**Kick-off: wood cooking stove**

Households that heat with logs want one appliance that cooks, bakes and warms the kitchen, also in a power cut. They want to see the fire. We plan 2,000 a year.

**Fit**
- At most 1,000 mm wide without the flue and 550 mm deep over closed handles.
- The cooking surface lines up with 860 mm worktops within 10 mm, on floors up to 10 mm out of level.
- At most 120 kg, for delivery by two people with a stair truck.
- The flue leaves on the left into 120 mm stove pipe to DIN 1298, lapped by at least 40 mm. Chimney draught is 12 Pa.

**Use**
- At least 6.5 kW from split logs 250 mm long.
- It lights from a cold chimney without smoking, and the burning rate can be set.
- The oven holds at least 24 litres, reaches 200 °C and takes a 4 kg tray at two heights.
- 30 kg of pans stand on top.
- 10 kg of logs are stored within the stove's own footprint.
- Doors open at least 120°. They latch with 20 to 50 N, so that the user feels them close.
- All gas passages can be swept without moving the stove.

**Safety and finish**
- Sides and back stay below 150 °C at rated output. Distances to combustible walls come from the EN 12815 test.
- Controls may be worked with the glove we supply.
- Visible surfaces wipe clean of fat and keep their colour when hot.

**Making it**
We are a stove maker with machining, presses, tube and sheet working, welding, painting and enamelling. Foundries for iron and light metals, forges, moulders, spring makers, and glass and refractory suppliers are within reach.

**Design reasoning**

## What the fire asks for

Dry wood holds about 4.1 kWh/kg. At 78% efficiency, 6.5 kW takes 6.5 / (4.1 × 0.78) = 2 kg an hour. With twice the theoretical air, that is about 20 kg of air an hour, or 4.6 l/s. A 12 Pa draught drives air through an opening at about 0.6 × √(2 × 12 / 1.2) = 2.7 m/s, so the inlets need about 17 cm².

The flue gas is about 22 kg/h, or 8.7 l/s at 230 °C. Through 100 cm² it moves at 0.9 m/s and loses little of the draught. I take 100 cm² as the least size for every passage, counting parallel shafts together.

The mechanical cases are 30 kg of pans on a hot top, 10 kg of logs in the store and 4 kg on a tray. The steel round the fire may run 400 K above the room.

## Where fire, oven and wood go

| Choice | Taken | Weighed against it | Why it loses |
|---|---|---|---|
| Layout | oven left, fire right, wood below | oven above the fire | ash pit 128 + fire 323 + flue 72 + oven 207 + flue 88 = 818 mm; 42 mm is left for wood and feet |
| Gas path | over, down, under and up beside the oven, with a bypass | straight over the oven | only the oven's top and one side are heated |
| Outside | separate shell round an insulated core | shell without insulation | panels at an estimated 260 to 380 °C |
| Core support | eight slanted straps | rigid brackets | the core widens by 818 × 0.000012 × 400 = 3.9 mm and would push the posts apart |
| Top | two plates and a lid | one plate | 820 × 366 × 5 mm weighs 11.8 kg, awkward to lift for sweeping |
| Wood store | drawer on ball slides | open shelf | the user must kneel to reach logs at the back |

The body is 856 mm wide and the top frame 894 mm. The closed stove is about 496 mm deep, from the levers to the rear of the top frame.

## Taking the gas round the oven

Flames pass over the left firebox wall and under the hotplates. Two dividers make three shafts left of the oven. Gas falls through the front and rear shafts, runs under the oven and rises in the middle.

The two falling shafts have 120 cm² together at the edge of the deck over the oven. The riser is 167 × 61 mm, or 102 cm², and 100 cm² at that edge. The outlet is a 116 mm circle with its top cut flat under the bypass seat, which leaves 103 cm².

For lighting, a slide pulled 97 mm uncovers 87 × 117.5 mm, or 102 cm², straight into the riser's head. A screw head stops the slide when shut, and the front wall stops it when open.

For sweeping, the plates lift off. Three ports under a cover in the oven floor reach the low passages.

## Feeding air and keeping the glass clear

A cast rosette in the ash door has four ports, 14 cm² together, and shuts in 45°. A spring holds the setting by friction. A 128 mm wide slot over the fire pane, 3.5 mm at its narrowest, adds 4.5 cm², and its air runs down the glass. The total of 18.5 cm² passes the air at 12 × (17 / 18.5)² = 10 Pa, which leaves 2 Pa for grate, flues and bends. Their loss must still be worked out; if it is more, the rosette needs larger ports. The slot has no valve, because a shut slot would let the pane soot up.

The hearth is 258 mm wide between bricks and 322 mm deep, so a 250 mm log lies front to back.

## Hanging a hot box in a cool shell

The core is wrapped in 13 mm of fibre blanket. I estimate the panels at 110 to 130 °C.

With an estimated 83 kg of core and 30 kg of pans, each strap carries 113 × 9.81 / 8 = 139 N at 101 mm from its screw. The strap stands on edge, 40 × 2 mm: 139 × 101 / 533 = 26 MPa. Laid flat it would see over 500 MPa. Uneven sharing and twist raise the worst strap to an estimated 105 MPa. Sideways the arm bends and lets the core widen, but 2 mm at each side over 78 mm of free length, with both ends held from turning, adds 3 × 210,000 × 2 × 2 / 78² = 414 MPa. That alone passes the 235 MPa yield of S235 even cold, so the straps need longer and taller arms, checked at their hot strength, before release.

Between the front straps the core grows 316 × 0.000012 × 400 = 1.5 mm in height. M5 screws in 6.6 mm post holes give 1.6 mm between two screws, if both start centred. The 0.1 mm left doesn't cover enamel and hole tolerances, so the posts need upright slots. The screws must only be snugged, on soft washers, so that they can slide.

## Doors that stay tight

Doors and frames are grey iron castings, which carry the rope groove, hinge lugs and latch lugs in one piece. An 8 mm rope is squeezed by 22 to 30%. A hook on the lever draws the door in and passes 14° over centre, so the rope holds it shut. An eccentric catch pin takes up 1.5 mm either way as the rope sets.

## Materials and processes at 2,000 a year

This volume suits laser cutting and bending for sheet, and sand casting for iron. Only the tray and the pane clips earn press tools.

| Pieces | Material | Process | What it asks of the shape |
|---|---|---|---|
| Front and side panels, posts, drawer, bars of the top frame | DC01, 0.8 and 1.5 mm | laser, brake, enamel | holes clear of bends, made before the coat |
| Core walls, casing, dividers | DC01, 1.5 and 2 mm | laser, brake, weld, stove paint | overlap for seams; welded while open |
| Hangers, hotplates, grate bearer | S235, 2 to 5 mm | laser, brake where bent, stove paint | slits round the lid so the hot middle can grow |
| Oven box | DC01, 0.8 mm, flange 1.5 mm | laser, brake, weld, enamel | coated apart from the core |
| Tray | DC01, 0.8 mm | draw, trim, enamel | large corners, sloping walls |
| Back panel, heat shield, runners | galvanised DX51D | laser, brake | no later coat |
| Frames, doors, grate, rosette | grey iron | sand cast, machine (not the grate), stove paint | 1.5 to 3° of draft |
| Levers | ductile iron | sand cast, drill | hook and lever in one |
| Collar | DC01, 1.5 mm | roll, weld, drill | round enough for the pipe |

Bought parts are the fireclay and vermiculite lining, blanket, ropes and tapes, glass ceramic panes, drawer slides, feet, stove pipe, pins and screws.

## Building from the core outwards

1. Weld the core and paint it; add gaskets and blanket.
2. Slide in the enamelled oven, then add front panel and bypass.
3. Build each door into its frame on the bench; screw the frames to the core and fit the levers.
4. Add heat shield, back panel, drawer, sides and posts.
5. Set the lining and grate from above.
6. Screw down the top frame; lay rope and hotplates.
7. On site, fit the elbow and pipe.

## Check against the brief

| Target | Verdict |
|---|---|
| Width 1,000, depth 550 mm | met: 894 and about 496 mm |
| 860 mm worktop, uneven floor | met: 855 mm, feet screw out 12 mm |
| 120 kg | to be tested: estimate 97 to 107 kg |
| 120 mm pipe on the left, 40 mm lap | met: 50 mm |
| 6.5 kW | to be tested: estimate about 7 kW with all 12 Pa at the inlets |
| 250 mm logs | met: hearth 322 mm deep |
| Cold start; burning rate | to be tested: bypass 102 cm²; rosette 0 to 14 cm² |
| Oven 24 litres | met: 391 × 205 × 345 mm = 27.7 litres |
| Oven at 200 °C; 4 kg tray at two heights | two levels provided; heat and load to be tested |
| 30 kg of pans | not shown: the straps pass yield by the sum and need longer and taller arms; the slit hotplate and frame ledges need a hot load test |
| 10 kg of logs | room not shown: 37 litres hold 10 kg if the stack weighs 270 kg/m³; filling, log temperature and load to be tested, though the slides are rated 35 kg |
| Doors open 120° | met: 180° |
| Latch 20 to 50 N | missed in part: estimate 5 to 50 N; fire and ash doors mostly fall under 20 N. Before release these two need a firmer 8 mm rope that brings the levers within 20 to 50 N and still seals, because a fire door that doesn't feel shut may be left unlatched. The model still has the softer rope |
| Sweeping in place | access is there: plates lift off, three ports below; brush reach to be tested |
| Sides and back 150 °C | to be tested: estimate 110 to 130 °C |
| EN 12815 distances | to be tested |
| Controls worked with the glove | to be tested: levers at an estimated 100 °C; bypass pull and rosette not yet estimated |
| Wipe-clean, colour-fast surfaces | to be tested: vitreous enamel on the visible panels, stove paint on doors, frames and hotplates |

I accept these weak spots:
- The open slot over the pane means the fire can't be starved completely.
- The rosette has no end stops and is set by eye.
- The levers reach about 100 °C and need the glove.
- Riser, outlet and bypass are at most 3 cm² above my limit, so soot matters.

One I don't accept: overtightened post screws would stop the core from sliding as it grows. They must give way to shouldered screws that can't clamp the joint.

design.py (build123d, millimetres) builds the pieces and their assembly, and ends with product, the parts list, where each made piece names the folder of its shop programs. Its other words: bodies: what moves as one, the first standing still; joins: how the copies of a body hold; joints: a tree, each at 0 in the pose drawn; after: joints that move first; holds_by: the pair that keeps a setting, or hand, or load; lifts_off: kept on by its weight, or free to be pulled out; stops: copies that meet at the end of a range; order: each copy with the way it comes from, and how far; show: about six seconds of the product at work; comes_out: pulls right out; carries: the load of its use; yearly: how many are made in a year; spec: the ratings, loads, sizes and flows of such a product. Part 1 of 2:

FILE: design.py
"""Wood-burning kitchen range: oven on the left, firebox on the right, fuel drawer below, flue at the left side."""
from collections import namedtuple
from itertools import product as grid
from math import copysign, cos, radians, tan

from build123d import *


# Stock
THIN, SHEET, HEAVY, STOUT, PLATE = 0.8, 1.5, 2, 3, 5
DRAFT, ROOT_R, HEM = 1.5, 2, 8
PILOT, CLIP_HOLE, M5_HOLE, M5_LOOSE, M6_HOLE, STUD_HOLE = 3.3, 4.5, 5.5, 6, 6.6, 7.5
NUT_HOLE, FOOT_HOLE = 7, 10.5  # for the pilots of M5 and M8 weld nuts to DIN 929
SUNK_HEAD = 2.24  # in screw diameters, to ISO 10642
GASKET, GASKET_SET, BLANKET, BOARD = 2, 1.5, 13, 15  # glass fibre sheet, free and squeezed; fibre blanket; vermiculite
BOTH = (-1, 1)
UP = (Align.CENTER, Align.CENTER, Align.MIN)
TO_FRONT, TO_BACK, TO_LEFT, TO_RIGHT, DOWN = Rot(90, 0, 0), Rot(-90, 0, 0), Rot(0, -90, 0), Rot(0, 90, 0), Rot(180, 0, 0)

# Body: x from its middle, y back from the posts' faces, z from the floor
WIDTH, DEPTH, HEIGHT, HALF = 894, 420, 855, 428
HOB_ROPE, HOB_ROPE_SET = 14, 12  # free, and under the plates
BODY_TOP = HEIGHT - PLATE - HOB_ROPE_SET - SHEET
POST_W, POST_D, POST_R, FOOT_H, FOOT_AT = 32, 42, 4, 5, 16
POST_MID = (FOOT_H + BODY_TOP) / 2
FRONT, SKIRT, FLANGE = 13, 62, 20
SIDE = HALF - SHEET
BACK = DEPTH - SHEET - THIN
SIDE_SCREW_Z = (240, 491, 807)
SIDE_SCREW_Y = 22
REAR_SCREW_X, REAR_SCREW_Z = 409, (-310, -70, 70, 310)  # about the post's middle
SIDE_SLOT, SOFT_WASHER = 11, 0.5
HANGER_X, HANGER_H, HANGER_ARM, HANGER_FOOT, HANGER_NOSE, HANGER_LAND = SIDE - 2 * THIN, 40, 90, 22, 7, 12
VENTS, VENT_PITCH, VENT_W, VENT_H, VENT_AT = 16, 26, 8, 100, (-150, 390)  # in the back panel, under the flues

# Top frame and hotplates
BAR_H, SIDE_BAR, CROSS_BAR, LEDGE = 20, 35, 30, 30
BAR_FRONT, BAR_REAR, RAIL_Y, RAIL_W, RAIL_H = -52, 442, -31, 20, 15
HOB_HALF, HOB_DEPTH, HOB_Y, HOB_GAP, HOB_SEAM = WIDTH / 2 - SIDE_BAR, 370, 220, 2, -171
MOUTH_X, MOUTH_Y = HOB_HALF - LEDGE, HOB_DEPTH / 2 - LEDGE  # half the opening under the hotplates
VENT, VENT_X = 4, 390  # lets the air out of the rail in the enamel furnace
SCREW_IN = 7  # from the opening's edge
HOB_SCREWS = list(grid((-330, 0, 330), (-MOUTH_Y - SCREW_IN, MOUTH_Y + SCREW_IN)))
END_SCREWS = [(i * (MOUTH_X + SCREW_IN), 0) for i in BOTH]
LID_X, LID_D, HOOK_Y, SLIT, SLIT_ENDS = 237, 216, 78, 0.5, {90: 165, 150: 280, 210: 280, 270: 165}
LID_SEATS = 6

# Core: casing, firebox and oven
STAND_OFF, STUD_D = 15, 8  # from the door frames back to the core
CORE_FACE = FRONT + STAND_OFF
CORE_FRONT, CORE_BACK, CORE_HALF, CORE_TOP, WELD_LAND = CORE_FACE + SHEET, 400, 409, BODY_TOP - GASKET_SET, 6
CORE_DEPTH, CORE_Y = CORE_BACK - CORE_FRONT, (CORE_FRONT + CORE_BACK) / 2
CORE_BOTTOM, FLUE_FLOOR, ASH_FLOOR, BEARER_Z, BRIDGE_Z = 341, 465, 372.5, 500, 750
FIRE_X, OVEN_X, DOOR_Z = 253, -150, 640
FIRE_HALF = CORE_HALF - FIRE_X
FIRE_LEFT = FIRE_X - FIRE_HALF
OVEN_HALF, OVEN_H, OVEN_DEPTH, OVEN_FLANGE, OVEN_PLAY = 196.5, 207, 345, 12, 1
OVEN_FLOOR, OVEN_LEFT = DOOR_Z - OVEN_H / 2, OVEN_X - OVEN_HALF - OVEN_PLAY
OVEN_ROOF = OVEN_FLOOR + OVEN_H + SHEET
SEAL, SEAL_SET, SEAL_W = 4, 3, 11  # the tape round the core's three openings, free and squeezed
OVEN_Y = CORE_FACE - SEAL_SET - SHEET
BRICK, BRICK_H, BRIDGE_BRICK_H, BRICK_L, REBATE, CEMENT = 25, 323, 262, 160, 8, 1
BRICK_Y = CORE_BACK - BRICK - 2 * (BRICK_L + CEMENT)
HEARTH = 2 * (FIRE_HALF - HEAVY - BRICK)  # between the bricks
BACK_BRICK = HEARTH + BRICK - 2 * CEMENT
SLAB_W, SLAB_L = 245, 184
GRATE_W, GRATE_L, GRATE_T, GRATE_LAP = HEARTH - 4, CORE_BACK - BRICK - BRICK_Y - 4, 6, 12
GRATE_Y = (BRICK_Y + CORE_BACK - BRICK) / 2
BARS_W, BARS_L, BARS_H, GRATE_SLOTS, GRATE_PITCH = 150, 270, 7, 7, 19
RETAINER_H, RETAINER_GAPS, RETAINER_PITCH = 58, 6, 30
TRAY_W, TRAY_L, TRAY_H, TRAY_RIM, TRAY_Y, TRAY_Z = 384, 310, 20, 18, 190, 612
LEVELS, TRAY_SLOT, TRAY_LEAD = (TRAY_Z, TRAY_Z + 60), 4, 20  # the rim runs between two ledges, of which the upper begins further back
SOOT_X, SOOT_Y, SOOT_W, SOOT_L, SOOT_LAP, SOOT_STUDS = -263, 199.5, 110, 315, 10, list(grid((-65, 65), (-95, 95)))
PAN_W, PAN_L, PAN_H, PAN_Y = 170, 320, 60, 215
GUIDE_L, GUIDE_W, GUIDE_Y, GUIDE_PLAY, GUIDE_LEAD = 280, 12, 40, 1.5, (8, 35)

# Flue and bypass
FLUE_Y, FLUE_Z, PIPE = 210, 730, 120  # the bore of 120 mm stove pipe to DIN 1298
ELBOW_R, STACK_X, STACK_TOP, RING_D = 72, -613, 905, 139
SPIGOT_D, PIPE_LAP = PIPE - 1, 50  # the male end of that pipe
PIPE_X = -SIDE - PLATE
PIPE_L, COLLAR_L = PIPE_X - STACK_X - ELBOW_R, -CORE_HALF - PIPE_X + PIPE_LAP
PIPE_SCREWS = (180, -90)  # behind and below
RISER, DIVIDER_END, HOOD_X = 167, -20, -262
HOOD_W = HOOD_X + CORE_HALF - SHEET
HOOD_MID = HOOD_X - HOOD_W / 2
ROD_X, ROD_Z, ROD_D, ROD_L, ROD_THREAD, ROD_RISE = -387, 795, 8, 330, 16, 10
PULL_Y, PULL_W, PULL_H, PULL_T = -20, 41, 17, 8
SEAT_Z = ROD_Z - ROD_RISE - SHEET
SEAT_RAIL, SEAT_BAR, LIP_H, LIP_W, LIP_END, SLIDE_H = 14, 6, 17, 8, 195, 14
SLIDE_Y, SLIDE_L = FLUE_Y - RISER / 2, RISER + 4
STOP_X, STOP_Y = ROD_X + 25, SLIDE_Y + SLIDE_L + 8.5 / 2  # the screw whose head stops the shut slide
BYPASS_TRAVEL = SLIDE_Y - CORE_FRONT

# Doors: each is drawn flat, its face toward +z; hand is the side of its hinges; it swings until it meets the post
Door = namedtuple("Door", "x z w h border hand knuckle window clip swing")
OVEN = Door(OVEN_X, DOOR_Z, 418, 230, 15, -1, 66, (350, 160), 140, 181)
FIRE = Door(FIRE_X, DOOR_Z, 220, 230, 15, 1, 66, (166, 160), 73, 180)
ASH = Door(247, 416, 210, 116, 12, 1, 21, None, None, 180.7)
DOORS = (OVEN, FIRE, ASH)
FRAME_T, FRAME_SIDE, FRAME_LAP, FRAME_SCREW = 10, 17, 14, 9
NECK, NECK_ROOM, FRAME_WALL, PARTING = 7, 15, 5, 5
FACE_T, RIM_H, RIM_W, DOOR_GAP = 6, 8, 16.5, 2
PIN_H = FRAME_T + DOOR_GAP + RIM_H
DOOR_Y = FRONT - PIN_H
ROPE, ROPE_IN, GROOVE_H = 8, 4.5, 3.6
PIN, LUG_R, HINGE_OUT, KNUCKLE, FRAME_LUG, LUG_PLAY = 6, 7, 11, 12, 16, 4
LATCH_R, PIVOT_H, CATCH_H, PIVOT_LUG, CATCH_LUG = 10, 22, 4, 13, 8  # for 150 N on the lever; the catch lug stands 2.5 beyond the frame
CATCH_D, CATCH_L, CATCH_OUT, ECCENTRIC = 12, 9, 11.5, 1.5  # the catch pin is turned on its screw to take up the rope
SHOULDER_D, SHOULDER_L = 8, 10  # the handle's screw to ISO 7379
PIVOT_LEAN, CATCH_LEAN = 0.5, 0.35  # what draft takes off a lug under its screw
HANDLE_T, HANDLE_OUT, HANDLE_HOLE, HANDLE_SWING, PAST_CENTRE = 7, 5, 8.2, 55, 14
THROAT_R = 5.5  # the hook's throat follows the catch pin
EAR_OUT, EAR_FROM, EAR_W, HORN_R = 9, 14, 14, 4  # the door's ear stops the lifted handle by its horn
# The levers get hot, and are worked with a glove
LEVER = [(-2, -2.5, 3, 6), (-20, -10.5, 5, 7.5), (-39, -16, 5.5, 6.5), (-58, -19, 5, 5.5), (-77, -19.5, 4.5, 4.5), (-96, -18, 4, 4)]  # z, y, half width, half depth
KNOB_R, FINGER = 6, 18
GLASS, GLASS_LAP, TAPE, TAPE_FREE, CLIP_IN, CLIP_BOSS = 4, 6, 2, 2.5, 22, 16
WASH_W, WASH_RECESS, DEFLECTOR_H = 2 * FIRE.clip - CLIP_BOSS - 2, 2, 21  # the slot over the fire's pane, always open
ROSETTE_D, ROSETTE_T, RECESS_D, RECESS_H, HUB_H = 80, 5, 88, 2, 11
PORTS, PORT_R, PORT_ANGLE, PORT_TURN, RIB_AT = 4, (14, 35), 40, 55, 25
SPRING_D, SPRING_WIRE, SPRING_L, SPRING_FREE = 11, 1.2, 14, 20

# Drawer
DRAWER_W, DRAWER_Z, DRAWER_Y, GRIP_Y, GRIP_H = 690, (85, 305.5), -12, -29, 28
GRIP_STUDS = range(-300, 301, 150)
BOX_HALF, BOX_Z, BOX_TOP, BOX_END = 310, 110, 260, 395
SHIELD_Z, SHIELD_HALF, RUNNER_H, RUNNER_W, RUNNER_L = 265, 350, 42, 12.5, 402
SHIELD_SCREWS = list(grid((-300, 300), [SHIELD_Z + 15]))
TRACK_T, TRACK_H, TRACK_L, TRACK_SCREW, DRAWER_TRAVEL = 12.7, 35, 350, 160, 255  # a ball-bearing drawer slide 35 x 350
TRACK_Y, TRACK_Z = FRONT + 2 + TRACK_L / 2, SHIELD_Z - RUNNER_H / 2
TRACK_SCREWS = [(TRACK_Y + i * TRACK_SCREW, TRACK_Z) for i in BOTH]
RUNNER_X, RUNNER_Y = BOX_HALF + TRACK_T + SHEET, FRONT + RUNNER_L / 2


def folded(plane, path, start, end, t, r=None):
    """Sheet to the left of a path, bent at its corners, from start to end along the plane's normal."""
    r, near = r or t, [Vector(point) for point in path]
    left = [Vector(0, 0, t).cross((b - a).normalized()) for a, b in zip(near, near[1:])]
    far = [point + (m + n) / (1 + m.dot(n) / t ** 2) for point, m, n in zip(near, [Vector(), *left], [*left, Vector()])]
    with BuildPart() as sheet:
        with BuildSketch(plane.offset(start)) as section:
            Polygon(*near, *far[::-1], align=None)
            for a, b, m, n in zip(near[1:], far[1:], left, left[1:]):
                for corner, radius in zip((a, b) if m.cross(n).Z > 0 else (b, a), (r + t, r)):
                    fillet(section.vertices().sort_by_distance(corner)[0], radius)
        extrude(amount=end - start, dir=plane.z_dir)
    return sheet.part


def hem(plane, at, heading, start, end):
    """A rim of thin sheet folded back on itself; at is the middle of its mouth."""
    with BuildSketch() as fold:
        SlotOverall(2 * HEM, 3 * THIN)
        SlotOverall(2 * (HEM - THIN), THIN, mode=Mode.SUBTRACT)
        split(bisect_by=Plane.YZ)
    return plane * Pos(at) * Rot(0, 0, heading) * raised(fold.sketch, start, end)


def raised(outline, z0, z1, taper=0):
    """An outline raised from z0 to z1, narrowing by its draft."""
    with BuildPart() as block:
        with BuildSketch(Plane.XY.offset(z0)):
            add(outline)
        extrude(amount=z1 - z0, dir=(0, 0, 1))
        if taper:
            draft(block.faces() - block.faces().filter_by(Plane.XY), Plane.XY.offset(z0), taper if z1 > z0 else -taper)
    return block.part


def slab(w, h, r, z0, z1, taper=0):
    with BuildSketch() as outline:
        RectangleRounded(w, h, r) if r else Rectangle(w, h)
    return raised(outline.sketch, z0, z1, taper)


def at_height(shape, z):
    return shape.edges().filter_by_position(Axis.Z, z - 0.01, z + 0.01).filter_by(Plane.XY)


def band(w, h, r, width, z0, z1):
    """A closed band, w x h outside."""
    with BuildPart() as ring:
        add(slab(w, h, r, z0, z1))
        add(slab(w - 2 * width, h - 2 * width, max(r - width, r / 2), z0, z1), mode=Mode.SUBTRACT)
    return ring.part


def lug(w, h, height, r, axis):
    """A drafted lug on z = 0, its end rounded about the axis."""
    with BuildPart() as block:
        add(slab(w, h, 0, 0, height, DRAFT))
        fillet(block.edges().group_by(Axis.Z)[-1 if height > 0 else 0].filter_by(axis), r)
    return block.part


def tube(outside, inside, length):
    with BuildPart() as ring:
        Cylinder(outside / 2, length, align=UP)
        Hole(inside / 2)
    return ring.part


def opening(door):
    return door.w - 2 * FRAME_LAP, door.h - 2 * FRAME_LAP


def frame_screws(door):
    return [(i * (door.w / 2 + FRAME_SIDE - FRAME_SCREW), j * (door.h / 2 + door.border - FRAME_SCREW)) for i, j in grid(BOTH, BOTH)]


def hinge_x(door):
    return door.hand * (door.w / 2 + HINGE_OUT)


def free_edge(door, out=0):
    return -door.hand * (door.w / 2 + out)


def catch_seat(door):
    return free_edge(door, CATCH_OUT + CATCH_LUG - CATCH_LEAN)


def frame_lugs(door):
    """The door stands on the lower lug, with play under the upper one."""
    reach = door.knuckle + (KNUCKLE + FRAME_LUG) / 2
    return -reach, reach + LUG_PLAY


def clip_screws(door):
    return [(i * door.clip, j * (door.h / 2 - CLIP_IN)) for i, j in grid(BOTH, BOTH)]


def core_opening(door):
    """The oven slides in through its opening; the other two are as large as their frames'."""
    return (2 * (OVEN_HALF + OVEN_PLAY), OVEN_H + 2 * OVEN_PLAY) if door is OVEN else opening(door)


def front_cutouts(play):
    """Room for the frames' necks and studs and for the bypass rod, alike in front panel and blanket."""
    with BuildSketch() as cutouts:
        for door in DOORS:
            with Locations((door.x, door.z)):
                RectangleRounded(*[size + 2 * NECK_ROOM for size in opening(door)], 6)
                with Locations(frame_screws(door)):
                    Circle(STUD_D / 2 + play)
        with Locations((ROD_X, ROD_Z)):
            Circle(ROD_D / 2 + 2)
    return cutouts.sketch


# Body

def make_front_post(hand):
    with BuildPart() as post:
        add(folded(Plane.XY, [(0, POST_D), (0, 0), (POST_W, 0), (POST_W, FRONT)], FOOT_H, BODY_TOP, SHEET, POST_R))
        with Locations(Plane.YZ), Locations([(SIDE_SCREW_Y, z) for z in SIDE_SCREW_Z]):
            Hole(M6_HOLE / 2, 5)
        if hand > 0:
            mirror(about=Plane.YZ, mode=Mode.REPLACE)
    return post.part


def make_rear_post():
    with BuildPart() as post:
        add(folded(Plane.XY, [(0, POST_D), (0, 0), (POST_W + 4, 0)], FOOT_H - POST_MID, POST_MID - FOOT_H, SHEET, POST_R))
        with Locations(Plane.XZ), Locations([(HALF - REAR_SCREW_X, z) for z in REAR_SCREW_Z]):
            Hole(M6_HOLE / 2)
    return post.part


def make_foot_plate():
    with BuildPart() as plate:
        add(slab(POST_W - 2 * SHEET, POST_W - 2 * SHEET, POST_R, 0, PLATE))
        Hole(FOOT_HOLE / 2)
    return plate.part


def make_front_panel():  # it stands clear of the core, which grows behind it
    half = SIDE - THIN
    with BuildPart() as panel:
        add(folded(Plane.XY, [(-half, FLANGE), (-half, 0), (half, 0), (half, FLANGE)], SKIRT + 2 * THIN, BODY_TOP, THIN))
        add(folded(Plane.YZ, [(0, SKIRT + FLANGE), (0, SKIRT), (FLANGE, SKIRT)], 10 - half, half - 10, THIN))
        with BuildSketch(Plane.XZ):
            add(front_cutouts(2))
            with Locations((0, SHIELD_Z + 1)):  # the drawer's opening: the runners lie on its two shoulders
                for reach, deep in ((BOX_HALF + 3.5, SHIELD_Z - BOX_Z + 7), (RUNNER_X + 1.5, RUNNER_H + 1)):
                    RectangleRounded(2 * reach, deep, 1, align=(Align.CENTER, Align.MAX))
            with Locations(SHIELD_SCREWS):
                Circle(NUT_HOLE / 2)
        extrude(amount=-THIN, mode=Mode.SUBTRACT)
        with Locations(Plane.YZ), Locations([(SIDE_SCREW_Y - FRONT, z) for z in SIDE_SCREW_Z]):
            Hole(NUT_HOLE / 2)
    return panel.part


def make_side_panel(hand):
    rear = DEPTH - SHEET
    with BuildPart() as panel:
        add(folded(Plane.XY, [(28, rear), (0, rear), (0, 7)], SKIRT + POST_R + THIN, BODY_TOP, THIN, POST_R))
        add(folded(Plane.XZ, [(0, SKIRT + FLANGE), (0, SKIRT), (FLANGE, SKIRT)], POST_D - DEPTH, -POST_D, THIN, POST_R))
        with BuildSketch(Plane.YZ), Locations([(SIDE_SCREW_Y, z) for z in SIDE_SCREW_Z]):
            SlotOverall(SIDE_SLOT, NUT_HOLE)
        extrude(amount=THIN, mode=Mode.SUBTRACT)
        with Locations(Plane.XZ), Locations([(SIDE - REAR_SCREW_X, POST_MID + z) for z in REAR_SCREW_Z]):
            Hole(NUT_HOLE / 2)
        if hand < 0:
            with Locations(Plane.YZ), Locations((FLUE_Y, FLUE_Z)):
                Hole(SPIGOT_D / 2 + 4)
        else:
            mirror(about=Plane.YZ, mode=Mode.REPLACE)
    return panel.part


def make_back_panel():
    with BuildPart() as panel:
        with Locations((0, 0, SKIRT + 2 * THIN)):
            Box(2 * (SIDE - 6), THIN, BODY_TOP - SKIRT - 2 * THIN, align=(Align.CENTER, Align.MAX, Align.MIN))
        add(folded(Plane.YZ, [(-FLANGE, SKIRT), (0, SKIRT), (0, SKIRT + FLANGE)], POST_D - HALF, HALF - POST_D, THIN))
        with Locations(Plane.XZ), Locations(SHIELD_SCREWS + [(i * REAR_SCREW_X, POST_MID + z) for i, z in grid(BOTH, REAR_SCREW_Z)]):
            Hole(NUT_HOLE / 2)
        with BuildSketch(Plane.XZ), Locations(VENT_AT), GridLocations(VENT_PITCH, 0, VENTS, 1):
            SlotOverall(VENT_H, VENT_W, rotation=90)
        extrude(amount=THIN, mode=Mode.SUBTRACT)
    return panel.part


def hanger(path, across):
    """The core hangs in the shell on eight straps, whose slanted arms carry it on edge and give as it grows; each is drawn about its nut."""
    with BuildPart() as strap:
        add(folded(Plane.XY, path, -HANGER_H / 2, HANGER_H / 2, HEAVY))
        with Locations(across):
            Hole(NUT_HOLE / 2, 2 * HEAVY)
    return strap.part


def make_front_hanger():
    foot = CORE_HALF + HEAVY - HANGER_X
    return hanger([(0, -HANGER_NOSE), (0, HANGER_LAND), (foot, HANGER_ARM), (foot, HANGER_ARM + HANGER_FOOT)], Plane.YZ)


def make_rear_hanger():
    foot, arm = CORE_HALF + HEAVY - REAR_SCREW_X, HANGER_X - REAR_SCREW_X
    return hanger([(foot, -HANGER_ARM - HANGER_FOOT), (foot, -HANGER_ARM), (arm, 0), (-HANGER_NOSE, 0)], Plane.XZ)


def make_core_blanket():  # wrapped round the core's walls and tucked under the hangers
    back, window = CORE_BACK + SHEET, HANGER_H + 2
    heel, toe = HANGER_ARM - 2, HANGER_ARM + HANGER_FOOT + 2
    with BuildPart() as blanket:
        with BuildSketch(Plane.XY.offset(CORE_BOTTOM)):
            with Locations((0, (CORE_FACE + back) / 2)):
                RectangleRounded(2 * (CORE_HALF + BLANKET), back - CORE_FACE + 2 * BLANKET, 6)
                Rectangle(2 * CORE_HALF, back - CORE_FACE, mode=Mode.SUBTRACT)
            with Locations((0, CORE_FACE + SHEET / 2), (0, back - SHEET / 2)):
                Rectangle(2 * (CORE_HALF + WELD_LAND), SHEET, mode=Mode.SUBTRACT)
        extrude(amount=CORE_TOP - CORE_BOTTOM)
        with Locations((FIRE_LEFT - 8, CORE_FACE, FLUE_FLOOR - 10)):
            Box(WIDTH, DEPTH, HEIGHT, align=(Align.MAX, Align.MIN, Align.MAX), mode=Mode.SUBTRACT)
        with BuildSketch(Plane.XZ):
            add(front_cutouts(0.5))
        extrude(amount=-CORE_FACE, mode=Mode.SUBTRACT)
        with Locations((-CORE_HALF, FLUE_Y, FLUE_Z)):
            Cylinder(SPIGOT_D / 2 + 0.5, 2 * BLANKET, rotation=(0, 90, 0), mode=Mode.SUBTRACT)
        for nut, way, heights in ((SIDE_SCREW_Y, 1, SIDE_SCREW_Z[1:]), (BACK - THIN, -1, [POST_MID + z for z in REAR_SCREW_Z[2:]])):
            places = [Pos(i * CORE_HALF, nut, z) * turned(i) for i, z in grid(BOTH, heights)]
            with Locations(places), Locations((BLANKET / 2, 0)):
                Box(2 * BLANKET + 4, HANGER_FOOT + 4, window, mode=Mode.SUBTRACT)
            with BuildSketch(*places):
                Polygon((BLANKET, 0), (BLANKET, way * toe), (0, way * toe), (0, way * heel), align=None)
            extrude(amount=window / 2, both=True, mode=Mode.SUBTRACT)
    return blanket.part

# Top frame and hotplates

def make_side_bar(hand):
    top = HEIGHT - BODY_TOP
    with BuildPart() as bar:
        add(folded(Plane.XZ, [(0, 2 * SHEET), (0, top), (-SIDE_BAR, top), (-SIDE_BAR, top - BAR_H)], HOB_Y - BAR_REAR, HOB_Y - BAR_FRONT, SHEET))
        add(folded(Plane.XZ, [(LEDGE, SHEET), (0, SHEET), (0, top / 2)], -MOUTH_Y, MOUTH_Y, SHEET))
        with Locations((LEDGE - SCREW_IN, 0)):
            Hole(M6_HOLE / 2)
        if hand > 0:
            mirror(about=Plane.YZ, mode=Mode.REPLACE)
    return bar.part


def make_long_bar():
    top = HEIGHT - BODY_TOP
    with BuildPart() as bar:
        add(folded(Plane.YZ, [(LEDGE, SHEET), (0, SHEET), (0, top), (-CROSS_BAR, top), (-CROSS_BAR, 0)], -HOB_HALF, HOB_HALF, SHEET))
        with Locations([(x, HOB_DEPTH / 2 + y) for x, y in HOB_SCREWS if y < 0]):
            Hole(M6_HOLE / 2)
    return bar.part


def make_seam_bar():
    return folded(Plane.XZ, [(15, -12), (15, 0), (-15, 0), (-15, -12)], -MOUTH_Y, MOUTH_Y, SHEET)


def make_hob_gasket():  # between core and top frame, at its free thickness: the screws squeeze it by a quarter
    wide = CORE_HALF - HEAVY - MOUTH_X
    with BuildPart() as gasket:
        add(band(2 * (MOUTH_X + wide), 2 * (MOUTH_Y + wide), 0, wide, 0, GASKET))
        with Locations(HOB_SCREWS + END_SCREWS):
            Hole(M6_HOLE / 2)
    return gasket.part


def make_rail():
    with BuildPart() as rail:
        with BuildSketch(Plane.YZ):
            RectangleRounded(RAIL_W, RAIL_H, 2 * SHEET)
            offset(amount=-SHEET, mode=Mode.SUBTRACT)
        extrude(amount=HOB_HALF, both=True)
        with Locations(DOWN * Pos(0, 0, RAIL_H / 2)), GridLocations(2 * VENT_X, 0, 2, 1):
            Hole(VENT / 2, 2 * SHEET)
    return rail.part


def make_hob_rope():  # at its free height: the plates sink into it
    with BuildPart() as rope:
        add(band(2 * HOB_HALF - 6, HOB_DEPTH - 6, 15, HOB_ROPE, 0, HOB_ROPE))
        with Locations((HOB_SEAM, 0)):
            Box(HOB_ROPE, HOB_DEPTH - 10, HOB_ROPE, align=UP)
    return rope.part


def make_hotplate(left, right):
    with BuildPart() as plate:
        with BuildSketch(), Locations(((left + right) / 2, 0)):
            RectangleRounded(right - left, HOB_DEPTH - 2 * HOB_GAP, 3)
        extrude(amount=PLATE)
    return plate.part


def make_small_hotplate():
    return make_hotplate(HOB_GAP - HOB_HALF - HOB_SEAM, -HOB_GAP / 2)


def make_large_hotplate():
    with BuildPart() as plate:
        add(make_hotplate(HOB_SEAM + HOB_GAP / 2 - LID_X, HOB_HALF - HOB_GAP - LID_X))
        Hole(LID_D / 2 + 0.6)
        for angle, end in SLIT_ENDS.items():  # slits let the hot middle grow
            Box(end, SLIT, PLATE, rotation=(0, 0, angle), align=(Align.MIN, Align.CENTER, Align.MIN), mode=Mode.SUBTRACT)
    return plate.part


def make_lid():
    with BuildPart() as lid:
        Cylinder(LID_D / 2, PLATE, align=UP)
        with Locations((0, HOOK_Y)):
            Hole(8 / 2)  # for the lifting hook
    return lid.part


def make_lid_seat():  # each of the six is welded by its middle to one sector of the hotplate, and bridges no slit
    with BuildPart() as seat:
        with BuildSketch():
            Circle(LID_D / 2 + 15)
            Circle(LID_D / 2 - 10, mode=Mode.SUBTRACT)
            Polygon((2, 0), *[(2 + LID_D, i * LID_D * tan(radians(180 / LID_SEATS))) for i in BOTH], align=None, mode=Mode.INTERSECT)
        extrude(amount=PLATE)
    return seat.part


# Core: gas passes over the oven, down front and rear at its left, under it, and up the middle to the collar

def core_wall(path, bottom):
    """The front or back wall: deeper at the firebox, with a top flange for the frame."""
    half, top = CORE_HALF + WELD_LAND, CORE_TOP - 2 * SHEET
    with BuildPart() as wall:
        with BuildSketch(Plane.XZ):
            Polygon((-half, FLUE_FLOOR - 10), (FIRE_LEFT - 8, FLUE_FLOOR - 10), (FIRE_LEFT - 8, bottom), (half, bottom), (half, top), (-half, top), align=None)
        extrude(amount=SHEET / 2, both=True)
        add(folded(Plane.YZ, path, HEAVY - CORE_HALF, CORE_HALF - HEAVY, SHEET))
    return wall.part


def make_core_front():
    y, face = CORE_FRONT - SHEET / 2, -SHEET / 2
    with BuildPart() as wall:
        add(core_wall([(HOB_Y - MOUTH_Y - y, CORE_TOP), (face, CORE_TOP), (face, CORE_TOP - 10)], CORE_BOTTOM))
        with BuildSketch(Plane.XZ):
            for door in DOORS:
                with Locations((door.x, door.z)):
                    RectangleRounded(*core_opening(door), 2)
            with Locations((ROD_X, ROD_Z)):
                Circle(ROD_D / 2 + 0.5)
        extrude(amount=SHEET, both=True, mode=Mode.SUBTRACT)
        with Locations([(a, HOB_Y + b - y, CORE_TOP) for a, b in HOB_SCREWS if b < 0]):
            Hole(NUT_HOLE / 2, 5)
    return wall.part


def make_core_back():
    y, face = CORE_BACK + SHEET / 2, SHEET / 2
    with BuildPart() as wall:
        add(core_wall([(face, CORE_TOP - 10), (face, CORE_TOP), (HOB_Y + MOUTH_Y - y, CORE_TOP)], ASH_FLOOR - 10))
        with Locations([(a, HOB_Y + b - y, CORE_TOP) for a, b in HOB_SCREWS if b > 0]):
            Hole(NUT_HOLE / 2, 5)
    return wall.part


def core_end(start, floor, t):
    """An end of the core, drawn as the right one about the hob's middle: floor, wall and a top flange between two reliefs, which are welded shut."""
    with BuildPart() as end:
        add(folded(Plane.XZ, [(start, floor - t), (CORE_HALF, floor - t), (CORE_HALF, CORE_TOP)], HOB_Y - CORE_BACK, HOB_Y - CORE_FRONT, t))
        with Locations((CORE_HALF, 0, CORE_TOP)):
            Box(2 * t, 2 * (MOUTH_Y + t), 6 * t, mode=Mode.SUBTRACT)
        add(folded(Plane.XZ, [(CORE_HALF, CORE_TOP - 10), (CORE_HALF, CORE_TOP), (MOUTH_X, CORE_TOP)], -MOUTH_Y, MOUTH_Y, t))
        with Locations((MOUTH_X + SCREW_IN, 0, CORE_TOP)):
            Hole(NUT_HOLE / 2, 5)
    return end.part


def make_firebox():
    return core_end(FIRE_LEFT + HEAVY, ASH_FLOOR, HEAVY)


def make_bridge_wall():  # the flames pass over it to the oven's roof
    return slab(BRIDGE_Z - ASH_FLOOR + 3 * HEAVY, CORE_DEPTH, 0, 0, HEAVY)


def make_flue_casing():
    with BuildPart() as casing:
        add(core_end(-FIRE_LEFT, FLUE_FLOOR, SHEET).mirror(Plane.YZ))
        with BuildSketch(Plane.YZ.offset(-CORE_HALF)), Locations((FLUE_Y - HOB_Y, FLUE_Z)):
            Circle(SPIGOT_D / 2 - SHEET)
            split(bisect_by=Plane.XZ.offset(2 * SHEET - SEAT_Z))  # the outlet stays under the bypass seat
        extrude(amount=SHEET, mode=Mode.SUBTRACT)
    return casing.part


def make_grate_bearer():  # bricks and grate cover all of it, and the ash pit's air cools it
    half = FIRE_HALF - HEAVY
    with BuildPart() as bearer:
        add(folded(Plane.XZ, [(half, -FLANGE), (half, 0), (-half, 0), (-half, -FLANGE)], -CORE_DEPTH, 0, STOUT))
        with Locations((0, GRATE_Y - CORE_FRONT)):
            add(slab(GRATE_W - 2 * GRATE_LAP, GRATE_L - 2 * GRATE_LAP, 8, -STOUT, 0), mode=Mode.SUBTRACT)
    return bearer.part


def make_oven_roof():  # the floor of the flame passage; the oven has a top of its own under it
    return slab(FIRE_LEFT - OVEN_LEFT, CORE_DEPTH, 0, 0, SHEET)


def make_divider():
    """Two of these part the rising flue from the falling ones, and the oven rests on them."""
    wall, roof, top, hood = SHEET - CORE_HALF, OVEN_ROOF + SHEET, SEAT_Z - SHEET, HOOD_X - 2 * SHEET
    with BuildPart() as divider:
        with BuildSketch():
            Polygon((wall, FLUE_FLOOR + 2), (wall + 2, FLUE_FLOOR), (DIVIDER_END, FLUE_FLOOR), (DIVIDER_END, OVEN_FLOOR), (OVEN_LEFT, OVEN_FLOOR), (OVEN_LEFT, roof),
                    (hood, roof), (hood, top), (wall, top), align=None)
        extrude(amount=SHEET / 2, both=True)
    return divider.part


def make_hood_side():  # shuts the riser's head between the dividers
    return slab(SEAT_Z - OVEN_ROOF - 2 * SHEET, RISER, 0, 0, SHEET)


def make_bypass_seat():
    """Its rails carry the slide as far as the front wall, and its lips hold it down; behind the lips the slide is laid in."""
    w, floor, lip, port = HOOD_W / 2, -SHEET, HOOD_W / 2 - LIP_W, HOOD_W - 2 * SEAT_RAIL
    with BuildPart() as seat:
        add(folded(Plane.XZ, [(-lip, LIP_H), (-w, LIP_H), (-w, floor), (w, floor), (w, LIP_H), (lip, LIP_H)], -STOP_Y - 10, -CORE_FRONT, SHEET))
        with Locations((0, LIP_END, LIP_H - 3 * SHEET)):
            Box(2 * HOOD_W, DEPTH, LIP_H, align=(Align.CENTER, Align.MIN, Align.MIN), mode=Mode.SUBTRACT)
        with BuildSketch():
            with Locations((0, FLUE_Y)):
                RectangleRounded(port, RISER - 2 * SEAT_BAR, 5)
            Rectangle(port, SLIDE_Y - SEAT_BAR, align=(Align.CENTER, Align.MIN))
            with Locations((STOP_X - HOOD_MID, STOP_Y)):
                Circle(NUT_HOLE / 2)
        extrude(amount=floor, mode=Mode.SUBTRACT)
    return seat.part


def make_bypass_slide():  # the rod screws into a nut on its rear flange
    half, bend = HOOD_W / 2 - SHEET - 2, 2 * SHEET
    with BuildPart() as slide:
        add(folded(Plane.XZ, [(-half, SLIDE_H), (-half, 0), (half, 0), (half, SLIDE_H)], bend - SLIDE_L, 0, SHEET))
        add(folded(Plane.YZ, [(SLIDE_L - 10, 0), (SLIDE_L, 0), (SLIDE_L, 2 * ROD_RISE + SHEET)], bend - half, half - bend, SHEET))
        with Locations((ROD_X - HOOD_MID, SLIDE_L, SHEET + ROD_RISE)), Locations(TO_BACK):
            Hole(FOOT_HOLE / 2, 5)
    return slide.part


def make_bypass_rod():
    with BuildPart() as rod:
        Cylinder(ROD_D / 2, ROD_L, align=UP)
        chamfer(rod.edges().filter_by(GeomType.CIRCLE), 0.5)
    return rod.part


def make_bypass_pull():
    with BuildPart() as pull:
        with BuildSketch(), Locations(((PULL_W - PULL_H) / 2, 0)):
            RectangleRounded(PULL_W, PULL_H, 3)
        extrude(amount=PULL_T)
        Hole(ROD_D / 2)  # M8
    return pull.part


# Oven: an open box, enamelled by itself; the door frame clamps its flange to the core, and it draws out to the front

def soot_ports():
    """One over each of the three flues, near the feet of their shafts."""
    front, rear = (FLUE_Y + i * (RISER + SHEET) / 2 - SOOT_Y for i in BOTH)
    with BuildSketch() as ports:
        for start, end in ((-SOOT_L / 2, front - 6), (front + 6, rear - 6), (rear + 6, SOOT_L / 2)):
            with Locations((0, (start + end) / 2)):
                RectangleRounded(SOOT_W, end - start, 10)
    return ports.sketch


def make_oven_liner():
    top = OVEN_H - THIN
    with BuildPart() as liner:
        add(folded(Plane.XZ, [(-OVEN_HALF, top), (-OVEN_HALF, 0), (OVEN_HALF, 0), (OVEN_HALF, top)], -OVEN_DEPTH, -SHEET, THIN))
        chamfer(liner.edges().filter_by(Axis.X).group_by(Axis.Z)[-1].group_by(Axis.Y)[-1], 1)
        with BuildSketch(), Locations((SOOT_X - OVEN_X, SOOT_Y - OVEN_Y)):
            add(soot_ports())
        extrude(amount=THIN, mode=Mode.SUBTRACT)
    return liner.part


def make_oven_back():  # back and top in one
    return folded(Plane.YZ, [(SHEET, OVEN_H - THIN), (OVEN_DEPTH, OVEN_H - THIN), (OVEN_DEPTH, 0)], -OVEN_HALF, OVEN_HALF, THIN)


def make_oven_flange():  # in one piece, so that it presses the gasket at the corners too
    return band(2 * (OVEN_HALF + OVEN_FLANGE), OVEN_H + 2 * OVEN_FLANGE, 3, OVEN_FLANGE + 2 * THIN, -SHEET, 0)


def make_ledge():  # at each level two carry the tray and two, turned over, keep it from tipping
    return folded(Plane.XZ, [(17, 0), (0, 0), (0, -14)], -TRAY_L / 2, TRAY_L / 2, SHEET)


def make_soot_cover(t=SHEET):
    with BuildPart() as cover:
        add(slab(SOOT_W + 4 * SOOT_LAP, SOOT_L + 2 * SOOT_LAP, 10, 0, t))
        with Locations(SOOT_STUDS):
            Hole(M6_HOLE / 2)
    return cover.part


def make_soot_gasket():  # at its free thickness: the cover squeezes it by a quarter
    with BuildPart() as gasket:
        add(make_soot_cover(GASKET))
        extrude(soot_ports(), amount=GASKET, mode=Mode.SUBTRACT)
    return gasket.part


# Hearth and lining

def make_grate():  # the whole floor of the fire; it lifts out through the hob
    with BuildPart() as grate:
        add(slab(GRATE_W, GRATE_L, 4, 0, GRATE_T, DRAFT))
        add(slab(BARS_W, BARS_L, 6, 0, -BARS_H, DRAFT))
        fillet(at_height(grate, 0).filter_by(lambda edge: max(abs(edge.center().X) - BARS_W / 2, abs(edge.center().Y) - BARS_L / 2) < 1), ROOT_R)
        with GridLocations(GRATE_PITCH, BARS_L / 2 - 2, GRATE_SLOTS, 2):
            add([slab(9, BARS_L / 2 - 16, 4, 0, depth, -DRAFT) for depth in (GRATE_T, -BARS_H)], mode=Mode.SUBTRACT)
    return grate.part


def make_log_retainer():  # stands in the slot between front lining and bricks
    with BuildPart() as retainer:
        with BuildSketch():
            RectangleRounded(2 * (FIRE_HALF - HEAVY - 2), RETAINER_H, 3, align=(Align.CENTER, Align.MIN))
            with Locations((0, RETAINER_H)), GridLocations(RETAINER_PITCH, 0, RETAINER_GAPS, 1):
                SlotOverall(44, 14, rotation=90, mode=Mode.SUBTRACT)
        extrude(amount=PLATE)
    return retainer.part


def make_side_brick(high):  # rebated, so that the bricks hold each other upright when the cement cracks
    with BuildPart() as brick:
        with Locations((-BRICK / 4, REBATE), (BRICK / 4, 0)):
            Box(BRICK / 2, BRICK_L, high, align=(Align.CENTER, Align.MIN, Align.CENTER))
    return brick.part


def make_back_brick():
    return slab(BACK_BRICK, BRICK, 0, 0, BRICK_H)


def make_front_lining():  # round the fire door; the bricks keep it from falling in
    with BuildPart() as lining:
        with BuildSketch():
            Rectangle(2 * (FIRE_HALF - HEAVY - CEMENT), BRICK_H, align=(Align.CENTER, Align.MIN))
            with Locations((0, DOOR_Z - BEARER_Z)):
                RectangleRounded(*opening(FIRE), 6, mode=Mode.SUBTRACT)
        extrude(amount=BOARD)
    return lining.part


def make_roof_slab():  # two shield the oven's roof from the flames
    return slab(SLAB_W, SLAB_L, 0, 0, BOARD)


def make_pan_guide():  # its tapered nose begins outside the ash door's opening
    with BuildPart() as guide:
        with BuildSketch():
            Rectangle(GUIDE_W, GUIDE_L, align=Align.MIN)
            Polygon((0, 0), (GUIDE_LEAD[0], 0), (0, GUIDE_LEAD[1]), align=None, mode=Mode.SUBTRACT)
        extrude(amount=PLATE / 2, both=True)
    return guide.part


def make_ash_pan():  # its front rim is the grip
    w, l, bend, rim, grip = PAN_W / 2, PAN_L / 2, 2 * THIN, PAN_H - HEM, -PAN_L / 2 - 15
    with BuildPart() as pan:
        add(folded(Plane.XZ, [(-w, rim), (-w, 0), (w, 0), (w, rim)], bend - l, l - bend, THIN))
        add(folded(Plane.YZ, [(grip, PAN_H), (-l, PAN_H), (-l, 0), (l, 0), (l, rim)], bend - w, w - bend, THIN))
        add([hem(Plane.XZ, (i * (w + THIN / 2), rim), 90, bend - l, l - bend) for i in BOTH])
        add([hem(Plane.YZ, at, heading, bend - w, w - bend) for at, heading in (((grip, PAN_H - THIN / 2), 180), ((l + THIN / 2, rim), 90))])
    return pan.part


def tray_form(inset):
    """The tray's hollow, hanging from z = 0: its outside at inset 0, its inside at one thickness."""
    wall = inset * tan(radians(35))
    with BuildPart() as form:
        add(slab(TRAY_W, TRAY_L, 30, inset, 10))
        add(slab(TRAY_W - 2 * (TRAY_RIM + wall), TRAY_L - 2 * (TRAY_RIM + wall), 30 - wall, inset, inset - TRAY_H, 20))
        fillet(form.faces().sort_by(Axis.Z)[0].edges(), 6 - inset)
        fillet(form.faces().filter_by(Plane.XY).sort_by(Axis.Z)[1].inner_wires()[0].edges(), 4 + inset)
    return form.part


def make_tray():  # its rim is flat, not rolled
    with BuildPart() as tray:
        add(tray_form(0))
        add(tray_form(THIN), mode=Mode.SUBTRACT)
    return tray.part


# Flue

def make_collar():  # welded to the casing
    with BuildPart() as collar:
        add(tube(SPIGOT_D, SPIGOT_D - 2 * SHEET, COLLAR_L))
        with Locations([Rot(0, 0, turn) * Pos(SPIGOT_D / 2, 0, COLLAR_L - PIPE_LAP / 2) * TO_RIGHT for turn in PIPE_SCREWS]):
            Hole(PILOT / 2, 2 * SHEET)
    return collar.part


def make_collar_ring():  # covers the gap round the collar; the elbow holds it to the side panel
    return tube(RING_D, PIPE + 0.5, PLATE)


def make_elbow():
    """Its long leg lies along z from 0, and it turns toward +y; the fitter drills it for two screws."""
    outside, bend = PIPE + 2 * THIN, Pos(0, ELBOW_R, PIPE_L)
    socket = bend * Pos(0, 0, ELBOW_R) * TO_BACK
    with BuildPart() as elbow:
        with BuildSketch(Plane.XY.offset(PIPE_L)):
            Circle(outside / 2)
            Circle(PIPE / 2, mode=Mode.SUBTRACT)
        revolve(axis=Axis(bend.position, (-1, 0, 0)), revolution_arc=90)
        add([tube(outside, PIPE, PIPE_L), socket * tube(outside, PIPE, PIPE_LAP)])
        add([at * tube(outside + 1, PIPE, 2) for at in (Pos(0, 0, PIPE_L - 2), socket)])  # seams
        with Locations([Rot(0, 0, turn) * Pos(outside / 2, 0, PIPE_LAP / 2) * TO_RIGHT for turn in PIPE_SCREWS]):
            Hole(CLIP_HOLE / 2, 2 * SHEET)
    return elbow.part


def make_stack_pipe():  # it stands by its shoulder on the elbow, and its mouth takes the next length's male end
    bore, spigot, top = PIPE / 2, SPIGOT_D / 2, STACK_TOP - FLUE_Z - ELBOW_R - PIPE_LAP
    with BuildPart() as pipe:
        with BuildSketch(Plane.XZ):
            Polygon((spigot, 2 - PIPE_LAP), (spigot, 0), (bore + THIN, 0), (bore + THIN, top), (bore, top), (bore, THIN), (spigot - THIN, THIN), (spigot - THIN, 2 - PIPE_LAP), align=None)
        revolve(axis=Axis.Z)
    return pipe.part


# Doors

def frame_casting(door):
    """Its neck reaches through panel and blanket and presses the gasket on the core; its back is cored out up to the parting."""
    (w, h), (inner_w, inner_h) = (door.w + 2 * FRAME_SIDE, door.h + 2 * door.border), opening(door)
    neck = SEAL_SET - STAND_OFF + SHEET * (door is OVEN)
    across, up = (FRAME_LAP + side - NECK - FRAME_WALL - ROOT_R for side in (FRAME_SIDE, door.border))
    with BuildPart() as frame:
        add([slab(w, h, 8, PARTING, end, DRAFT) for end in (0, FRAME_T)])
        fillet(frame.faces().sort_by(Axis.Z)[-1].edges(), 2.5)
        add(slab(inner_w + 2 * NECK, inner_h + 2 * NECK, 6 + NECK, 0, neck, DRAFT))
        add([slab(inner_w, inner_h, 6, PARTING, end, -DRAFT) for end in (FRAME_T, neck)], mode=Mode.SUBTRACT)
        for across_x, across_y, pitch in ((inner_w, up, (0, h - 2 * FRAME_WALL - up)), (across, inner_h, (w - 2 * FRAME_WALL - across, 0))):
            pocket = slab(across_x, across_y, 4, 0, PARTING, DRAFT)
            with Locations([(i * pitch[0] / 2, i * pitch[1] / 2) for i in BOTH]):
                add(pocket.fillet(ROOT_R, at_height(pocket, PARTING)), mode=Mode.SUBTRACT)
        with Locations([(hinge_x(door), y, PARTING) for y in frame_lugs(door)]):
            add(lug(2 * LUG_R + 1, FRAME_LUG, PIN_H + LUG_R - PARTING, LUG_R - 0.5, Axis.Y))
        with Locations((free_edge(door, CATCH_OUT + CATCH_LUG / 2), 0, PARTING)):
            add(lug(CATCH_LUG, 2 * LATCH_R + 2, PIN_H + CATCH_H + LATCH_R - 1 - PARTING, LATCH_R - 1.5, Axis.X))
    return frame.part

def make_frame(door):
    with BuildPart() as frame:
        add(frame_casting(door))
        with Locations([(x, y, FRAME_T) for x, y in frame_screws(door)]):
            CounterSinkHole(M5_HOLE / 2, 5 * SUNK_HEAD / 2, counter_sink_angle=90)
        with Locations((hinge_x(door), 0, PIN_H)):
            Cylinder(PIN / 2, door.h, rotation=(90, 0, 0), mode=Mode.SUBTRACT)
        with Locations(Pos(catch_seat(door), ECCENTRIC, PIN_H + CATCH_H) * outward(-door.hand)):
            CounterSinkHole(M6_HOLE / 2, 6 * SUNK_HEAD / 2, CATCH_LUG, 90)
    return frame.part


def make_frame_gasket(door):  # at its free thickness: the frame squeezes it by a quarter; the oven's hugs the box
    w, h = (2 * OVEN_HALF, OVEN_H) if door is OVEN else opening(door)
    return band(w + 2 * SEAL_W, h + 2 * SEAL_W, 2, SEAL_W, 0, SEAL)


def make_catch_pin():  # drawn about its screw, at the middle of its take-up
    with BuildPart() as pin:
        with Locations((0, -ECCENTRIC)):
            Cylinder(CATCH_D / 2, CATCH_L, align=UP)
        Hole(6 / 2)  # M6
    return pin.part


def air_ports(z0, z1):
    with BuildSketch() as port:
        Circle(PORT_R[1])
        Circle(PORT_R[0], mode=Mode.SUBTRACT)
        edge = PORT_R[1] * tan(radians(PORT_ANGLE / 2))
        Polygon((0, 0), (PORT_R[1], -edge), (PORT_R[1], edge), align=None, mode=Mode.INTERSECT)
        fillet(port.vertices(), 3.5)
    return [Rot(0, 0, PORT_TURN + k * 360 / PORTS) * raised(port.sketch, z0, z1, -DRAFT) for k in range(PORTS)]


def door_casting(door):
    """The face stands on z = 0, the rim with the rope's groove hangs under it."""
    w, h = door.w, door.h
    with BuildPart() as leaf:
        add(slab(w, h, 8, 0, FACE_T, DRAFT))
        fillet(leaf.faces().sort_by(Axis.Z)[-1].edges(), 3)
        add(slab(w, h, 8, 0, -RIM_H, DRAFT))
        pocket = slab(w - 2 * RIM_W, h - 2 * RIM_W, 4, -RIM_H, 0, DRAFT)
        add(pocket.fillet(ROOT_R, at_height(pocket, 0)), mode=Mode.SUBTRACT)
        groove = slab(w - 2 * ROPE_IN, h - 2 * ROPE_IN, 10, -RIM_H, GROOVE_H - RIM_H, DRAFT)
        add(groove - slab(w - 2 * (ROPE_IN + ROPE), h - 2 * (ROPE_IN + ROPE), 4, -RIM_H, GROOVE_H - RIM_H, -DRAFT), mode=Mode.SUBTRACT)
        fillet(at_height(leaf, GROOVE_H - RIM_H), ROOT_R)
        with Locations((hinge_x(door), 0)), GridLocations(0, 2 * door.knuckle, 1, 2):
            for reach, height in ((HINGE_OUT + FINGER, FACE_T + 2), (HINGE_OUT + 2.5, -LUG_R)):
                with Locations((door.hand * (LUG_R - reach) / 2, 0)):
                    add(lug(reach + LUG_R, KNUCKLE, height, LUG_R - 0.5, Axis.Y))
        with Locations((free_edge(door, -PIVOT_LUG / 2), 0)):
            add(lug(PIVOT_LUG, 2 * LATCH_R, PIVOT_H + LATCH_R - 1, LATCH_R - 1.5, Axis.X))
        with Locations((free_edge(door), EAR_FROM + EAR_W / 2)):
            add(slab(2 * EAR_OUT, EAR_W, 3, 0, FACE_T, DRAFT))
        if door.window:
            add(slab(*door.window, 4, 0, FACE_T, -DRAFT), mode=Mode.SUBTRACT)
            with Locations([(x, y + copysign(1.5, y)) for x, y in clip_screws(door)]):
                add(slab(CLIP_BOSS, 13, 2, 0, -RIM_H, DRAFT))
            room = door.window[0] / 2 + GLASS_LAP + TAPE  # pads centre the pane
            pad = w / 2 - RIM_W + 3 - room
            with GridLocations(2 * room + pad, h / 2, 2, 2):
                add(slab(pad, 16, 1, 0, -RIM_H, DRAFT))
        else:
            add(air_ports(0, FACE_T), mode=Mode.SUBTRACT)
        if door is FIRE:  # air passes between face and pane, over the pane's edge and down the glass
            with Locations((0, door.window[1] / 2)):
                add(slab(WASH_W, 4 * GLASS_LAP, 3, 0, WASH_RECESS, DRAFT), mode=Mode.SUBTRACT)
    return leaf.part


def make_door(door):
    with BuildPart() as leaf:
        add(door_casting(door))
        with Locations((hinge_x(door), 0)):
            Cylinder((PIN + 0.3) / 2, door.h, rotation=(90, 0, 0), mode=Mode.SUBTRACT)
        with Locations((free_edge(door, -PIVOT_LUG / 2), 0, PIVOT_H)):
            Cylinder(6 / 2, 2 * PIVOT_LUG, rotation=(0, 90, 0), mode=Mode.SUBTRACT)  # M6
        if door.window:
            with Locations([(x, y, -RIM_H) for x, y in clip_screws(door)]):
                Cylinder(4 / 2, 10.5, align=UP, mode=Mode.SUBTRACT)  # M4
        else:
            with Locations((0, 0, FACE_T)):
                CounterBoreHole(M6_HOLE / 2, RECESS_D / 2, RECESS_H)
    return leaf.part


def make_door_rope(door):  # round rope, drawn square and at its free height: the frame squeezes it by 22 to 30%
    with BuildPart() as rope:
        add(band(door.w - 2 * ROPE_IN - 0.2, door.h - 2 * ROPE_IN - 0.2, 10, ROPE - 0.2, GROOVE_H - RIM_H - ROPE, GROOVE_H - RIM_H))
        fillet(rope.edges().filter_by(Plane.XY), ROOT_R)
    return rope.part


def make_pane(door):
    return slab(door.window[0] + 2 * GLASS_LAP, door.window[1] + 2 * GLASS_LAP, 2, -TAPE - GLASS, -TAPE)


def make_pane_tape(door):  # round the pane's edge, at its free thickness: the clips squeeze it by a fifth
    w, h = (size + 2 * (GLASS_LAP + TAPE) for size in door.window)
    with BuildPart() as tape:
        add(band(w, h, 4, GLASS_LAP + TAPE, -TAPE - GLASS - TAPE_FREE, TAPE_FREE - TAPE))
        add(make_pane(door), mode=Mode.SUBTRACT)
        if door is FIRE:  # left out along the top, for the air wash
            with Locations((0, h / 2)):
                Box(WASH_W, h, h, mode=Mode.SUBTRACT)
    return tape.part


def make_air_deflector():  # lies on the fire pane's upper clips, 3.5 off the glass
    with BuildPart() as deflector:
        with BuildSketch(), Locations((0, DEFLECTOR_H / 2 - 5)):
            RectangleRounded(2 * FIRE.clip + CLIP_BOSS, DEFLECTOR_H, 2)
        extrude(amount=SHEET)
        with GridLocations(2 * FIRE.clip, 0, 2, 1):
            Hole(CLIP_HOLE / 2)
    return deflector.part


def make_pane_clip():
    with BuildPart() as clip:
        with BuildSketch(), Locations((0, 3.5)):
            RectangleRounded(14, 19, 2)
        extrude(amount=SHEET)
        Hole(CLIP_HOLE / 2)
    return clip.part


def handle_casting():
    """The hook draws the door in over its nib; then the rope lifts the door 0.5 into the seat behind it, past centre."""
    reach, r, tip, back = PIVOT_H - CATCH_H, CATCH_D / 2, 12, -14
    nib, outer = Vector(reach + r, 0).rotate(Axis.Z, PAST_CENTRE), PIVOT_H + RIM_H
    horn = Vector(PIVOT_H - FACE_T - HORN_R, EAR_FROM + HORN_R)
    with BuildPart() as handle:
        for z, y, across, deep in LEVER:
            with BuildSketch(Plane.XY.offset(z)), Locations((0, y)):
                Ellipse(across, deep)
        loft()
        with Locations((0, y, z)):
            Sphere(KNOB_R, rotation=(0, 0, 40))
        with BuildSketch(mode=Mode.PRIVATE) as hook:
            with BuildLine():
                Polyline((0, -r), (nib.X + (nib.Y + r) * tan(radians(PAST_CENTRE)), -r), nib, (nib.X, tip), (outer - 2.5, tip))
                ThreePointArc((outer - 2.5, tip), (outer, 0), (outer - 3.5, back))
                Polyline((outer - 3.5, back), (0, back), (0, -r))
            make_face()
            throat, *corners = hook.vertices().filter_by_position(Axis.X, reach, 2 * reach).sort_by_distance((reach, -r))
            fillet(corners, 1.5)
            fillet(hook.vertices().sort_by_distance(throat)[0], THROAT_R)
            Circle(LATCH_R)
            with Locations(Rot(0, 0, HANDLE_SWING)):
                SlotCenterPoint(horn / 2, horn, 2 * HORN_R)
        with Locations(Plane.YZ):
            add([raised(hook.sketch, 0, way * HANDLE_T / 2, DRAFT) for way in BOTH])
    return handle.part


def make_handle():
    with BuildPart() as handle:
        add(handle_casting())
        with Locations(Plane.YZ):
            Hole(HANDLE_HOLE / 2)
    return handle.part


def rosette_casting(stock=0):
    with BuildPart() as rosette:
        for d, top in ((ROSETTE_D, ROSETTE_T), (18, HUB_H + stock)):
            with BuildSketch(Plane.XY.offset(-stock)):
                Circle(d / 2)
            extrude(amount=top + stock, taper=3)
        with PolarLocations(RIB_AT, PORTS, PORT_TURN + 180 / PORTS):
            add(slab(21, 5, 2, 0, HUB_H - 1, 3))
        fillet([edge for wire in rosette.faces().filter_by(Plane.XY).sort_by(Axis.Z)[1].inner_wires() for edge in wire.edges()], ROOT_R)
        add(air_ports(-stock, ROSETTE_T + ROOT_R), mode=Mode.SUBTRACT)
    return rosette.part


def make_rosette():
    with BuildPart() as rosette:
        add(rosette_casting())
        Hole(6 / 2)  # M6
    return rosette.part


def make_rosette_spring():
    return tube(SPRING_D, SPRING_D - 2 * SPRING_WIRE, SPRING_L)


# Drawer

def make_drawer_front():
    w, (low, high), deep, bend = DRAWER_W / 2, DRAWER_Z, FRONT - DRAWER_Y, 2 * THIN
    with BuildPart() as front:
        add(folded(Plane.XY, [(-w, deep), (-w, 0), (w, 0), (w, deep)], low + bend, high - bend, THIN))
        add(folded(Plane.YZ, [(deep, high), (0, high), (0, low), (deep, low)], bend - w, w - bend, THIN))
        with Locations([(x, -DRAWER_Y, high) for x in GRIP_STUDS]):
            Hole(STUD_HOLE / 2, 5)
    return front.part


def make_drawer_grip():
    return folded(Plane.YZ, [(FRONT - 1, SHEET), (GRIP_Y, SHEET), (GRIP_Y, SHEET - GRIP_H)], -DRAWER_W / 2 - 1, DRAWER_W / 2 + 1, SHEET, POST_R)


def make_drawer_box():
    w, top, start, bend = BOX_HALF, BOX_TOP - BOX_Z, DRAWER_Y + THIN, 2 * THIN
    rim, ends, tab = top - HEM, (bend - BOX_END, -start - bend), [(w - THIN, start + 10), (w - THIN, start), (w + 15, start)]
    with BuildPart() as box:
        add(folded(Plane.XZ, [(-w, rim), (-w, 0), (w, 0), (w, rim)], *ends, THIN))
        add([hem(Plane.XZ, (i * (w - 1.5 * THIN), rim), 90, *ends) for i in BOTH])
        add(folded(Plane.YZ, [(start, 25), (start, 0), (BOX_END, 0), (BOX_END, rim)], bend - w, w - bend, THIN))
        add(hem(Plane.YZ, (BOX_END + THIN / 2, rim), 90, bend - w, w - bend))
        add([folded(Plane.XY, path, 15, rim - 15, THIN) for path in (tab, [(-x, y) for x, y in reversed(tab)])])
        with Locations(Plane.YZ), Locations([(y, z - BOX_Z) for y, z in TRACK_SCREWS]):
            Hole(CLIP_HOLE / 2)
    return box.part
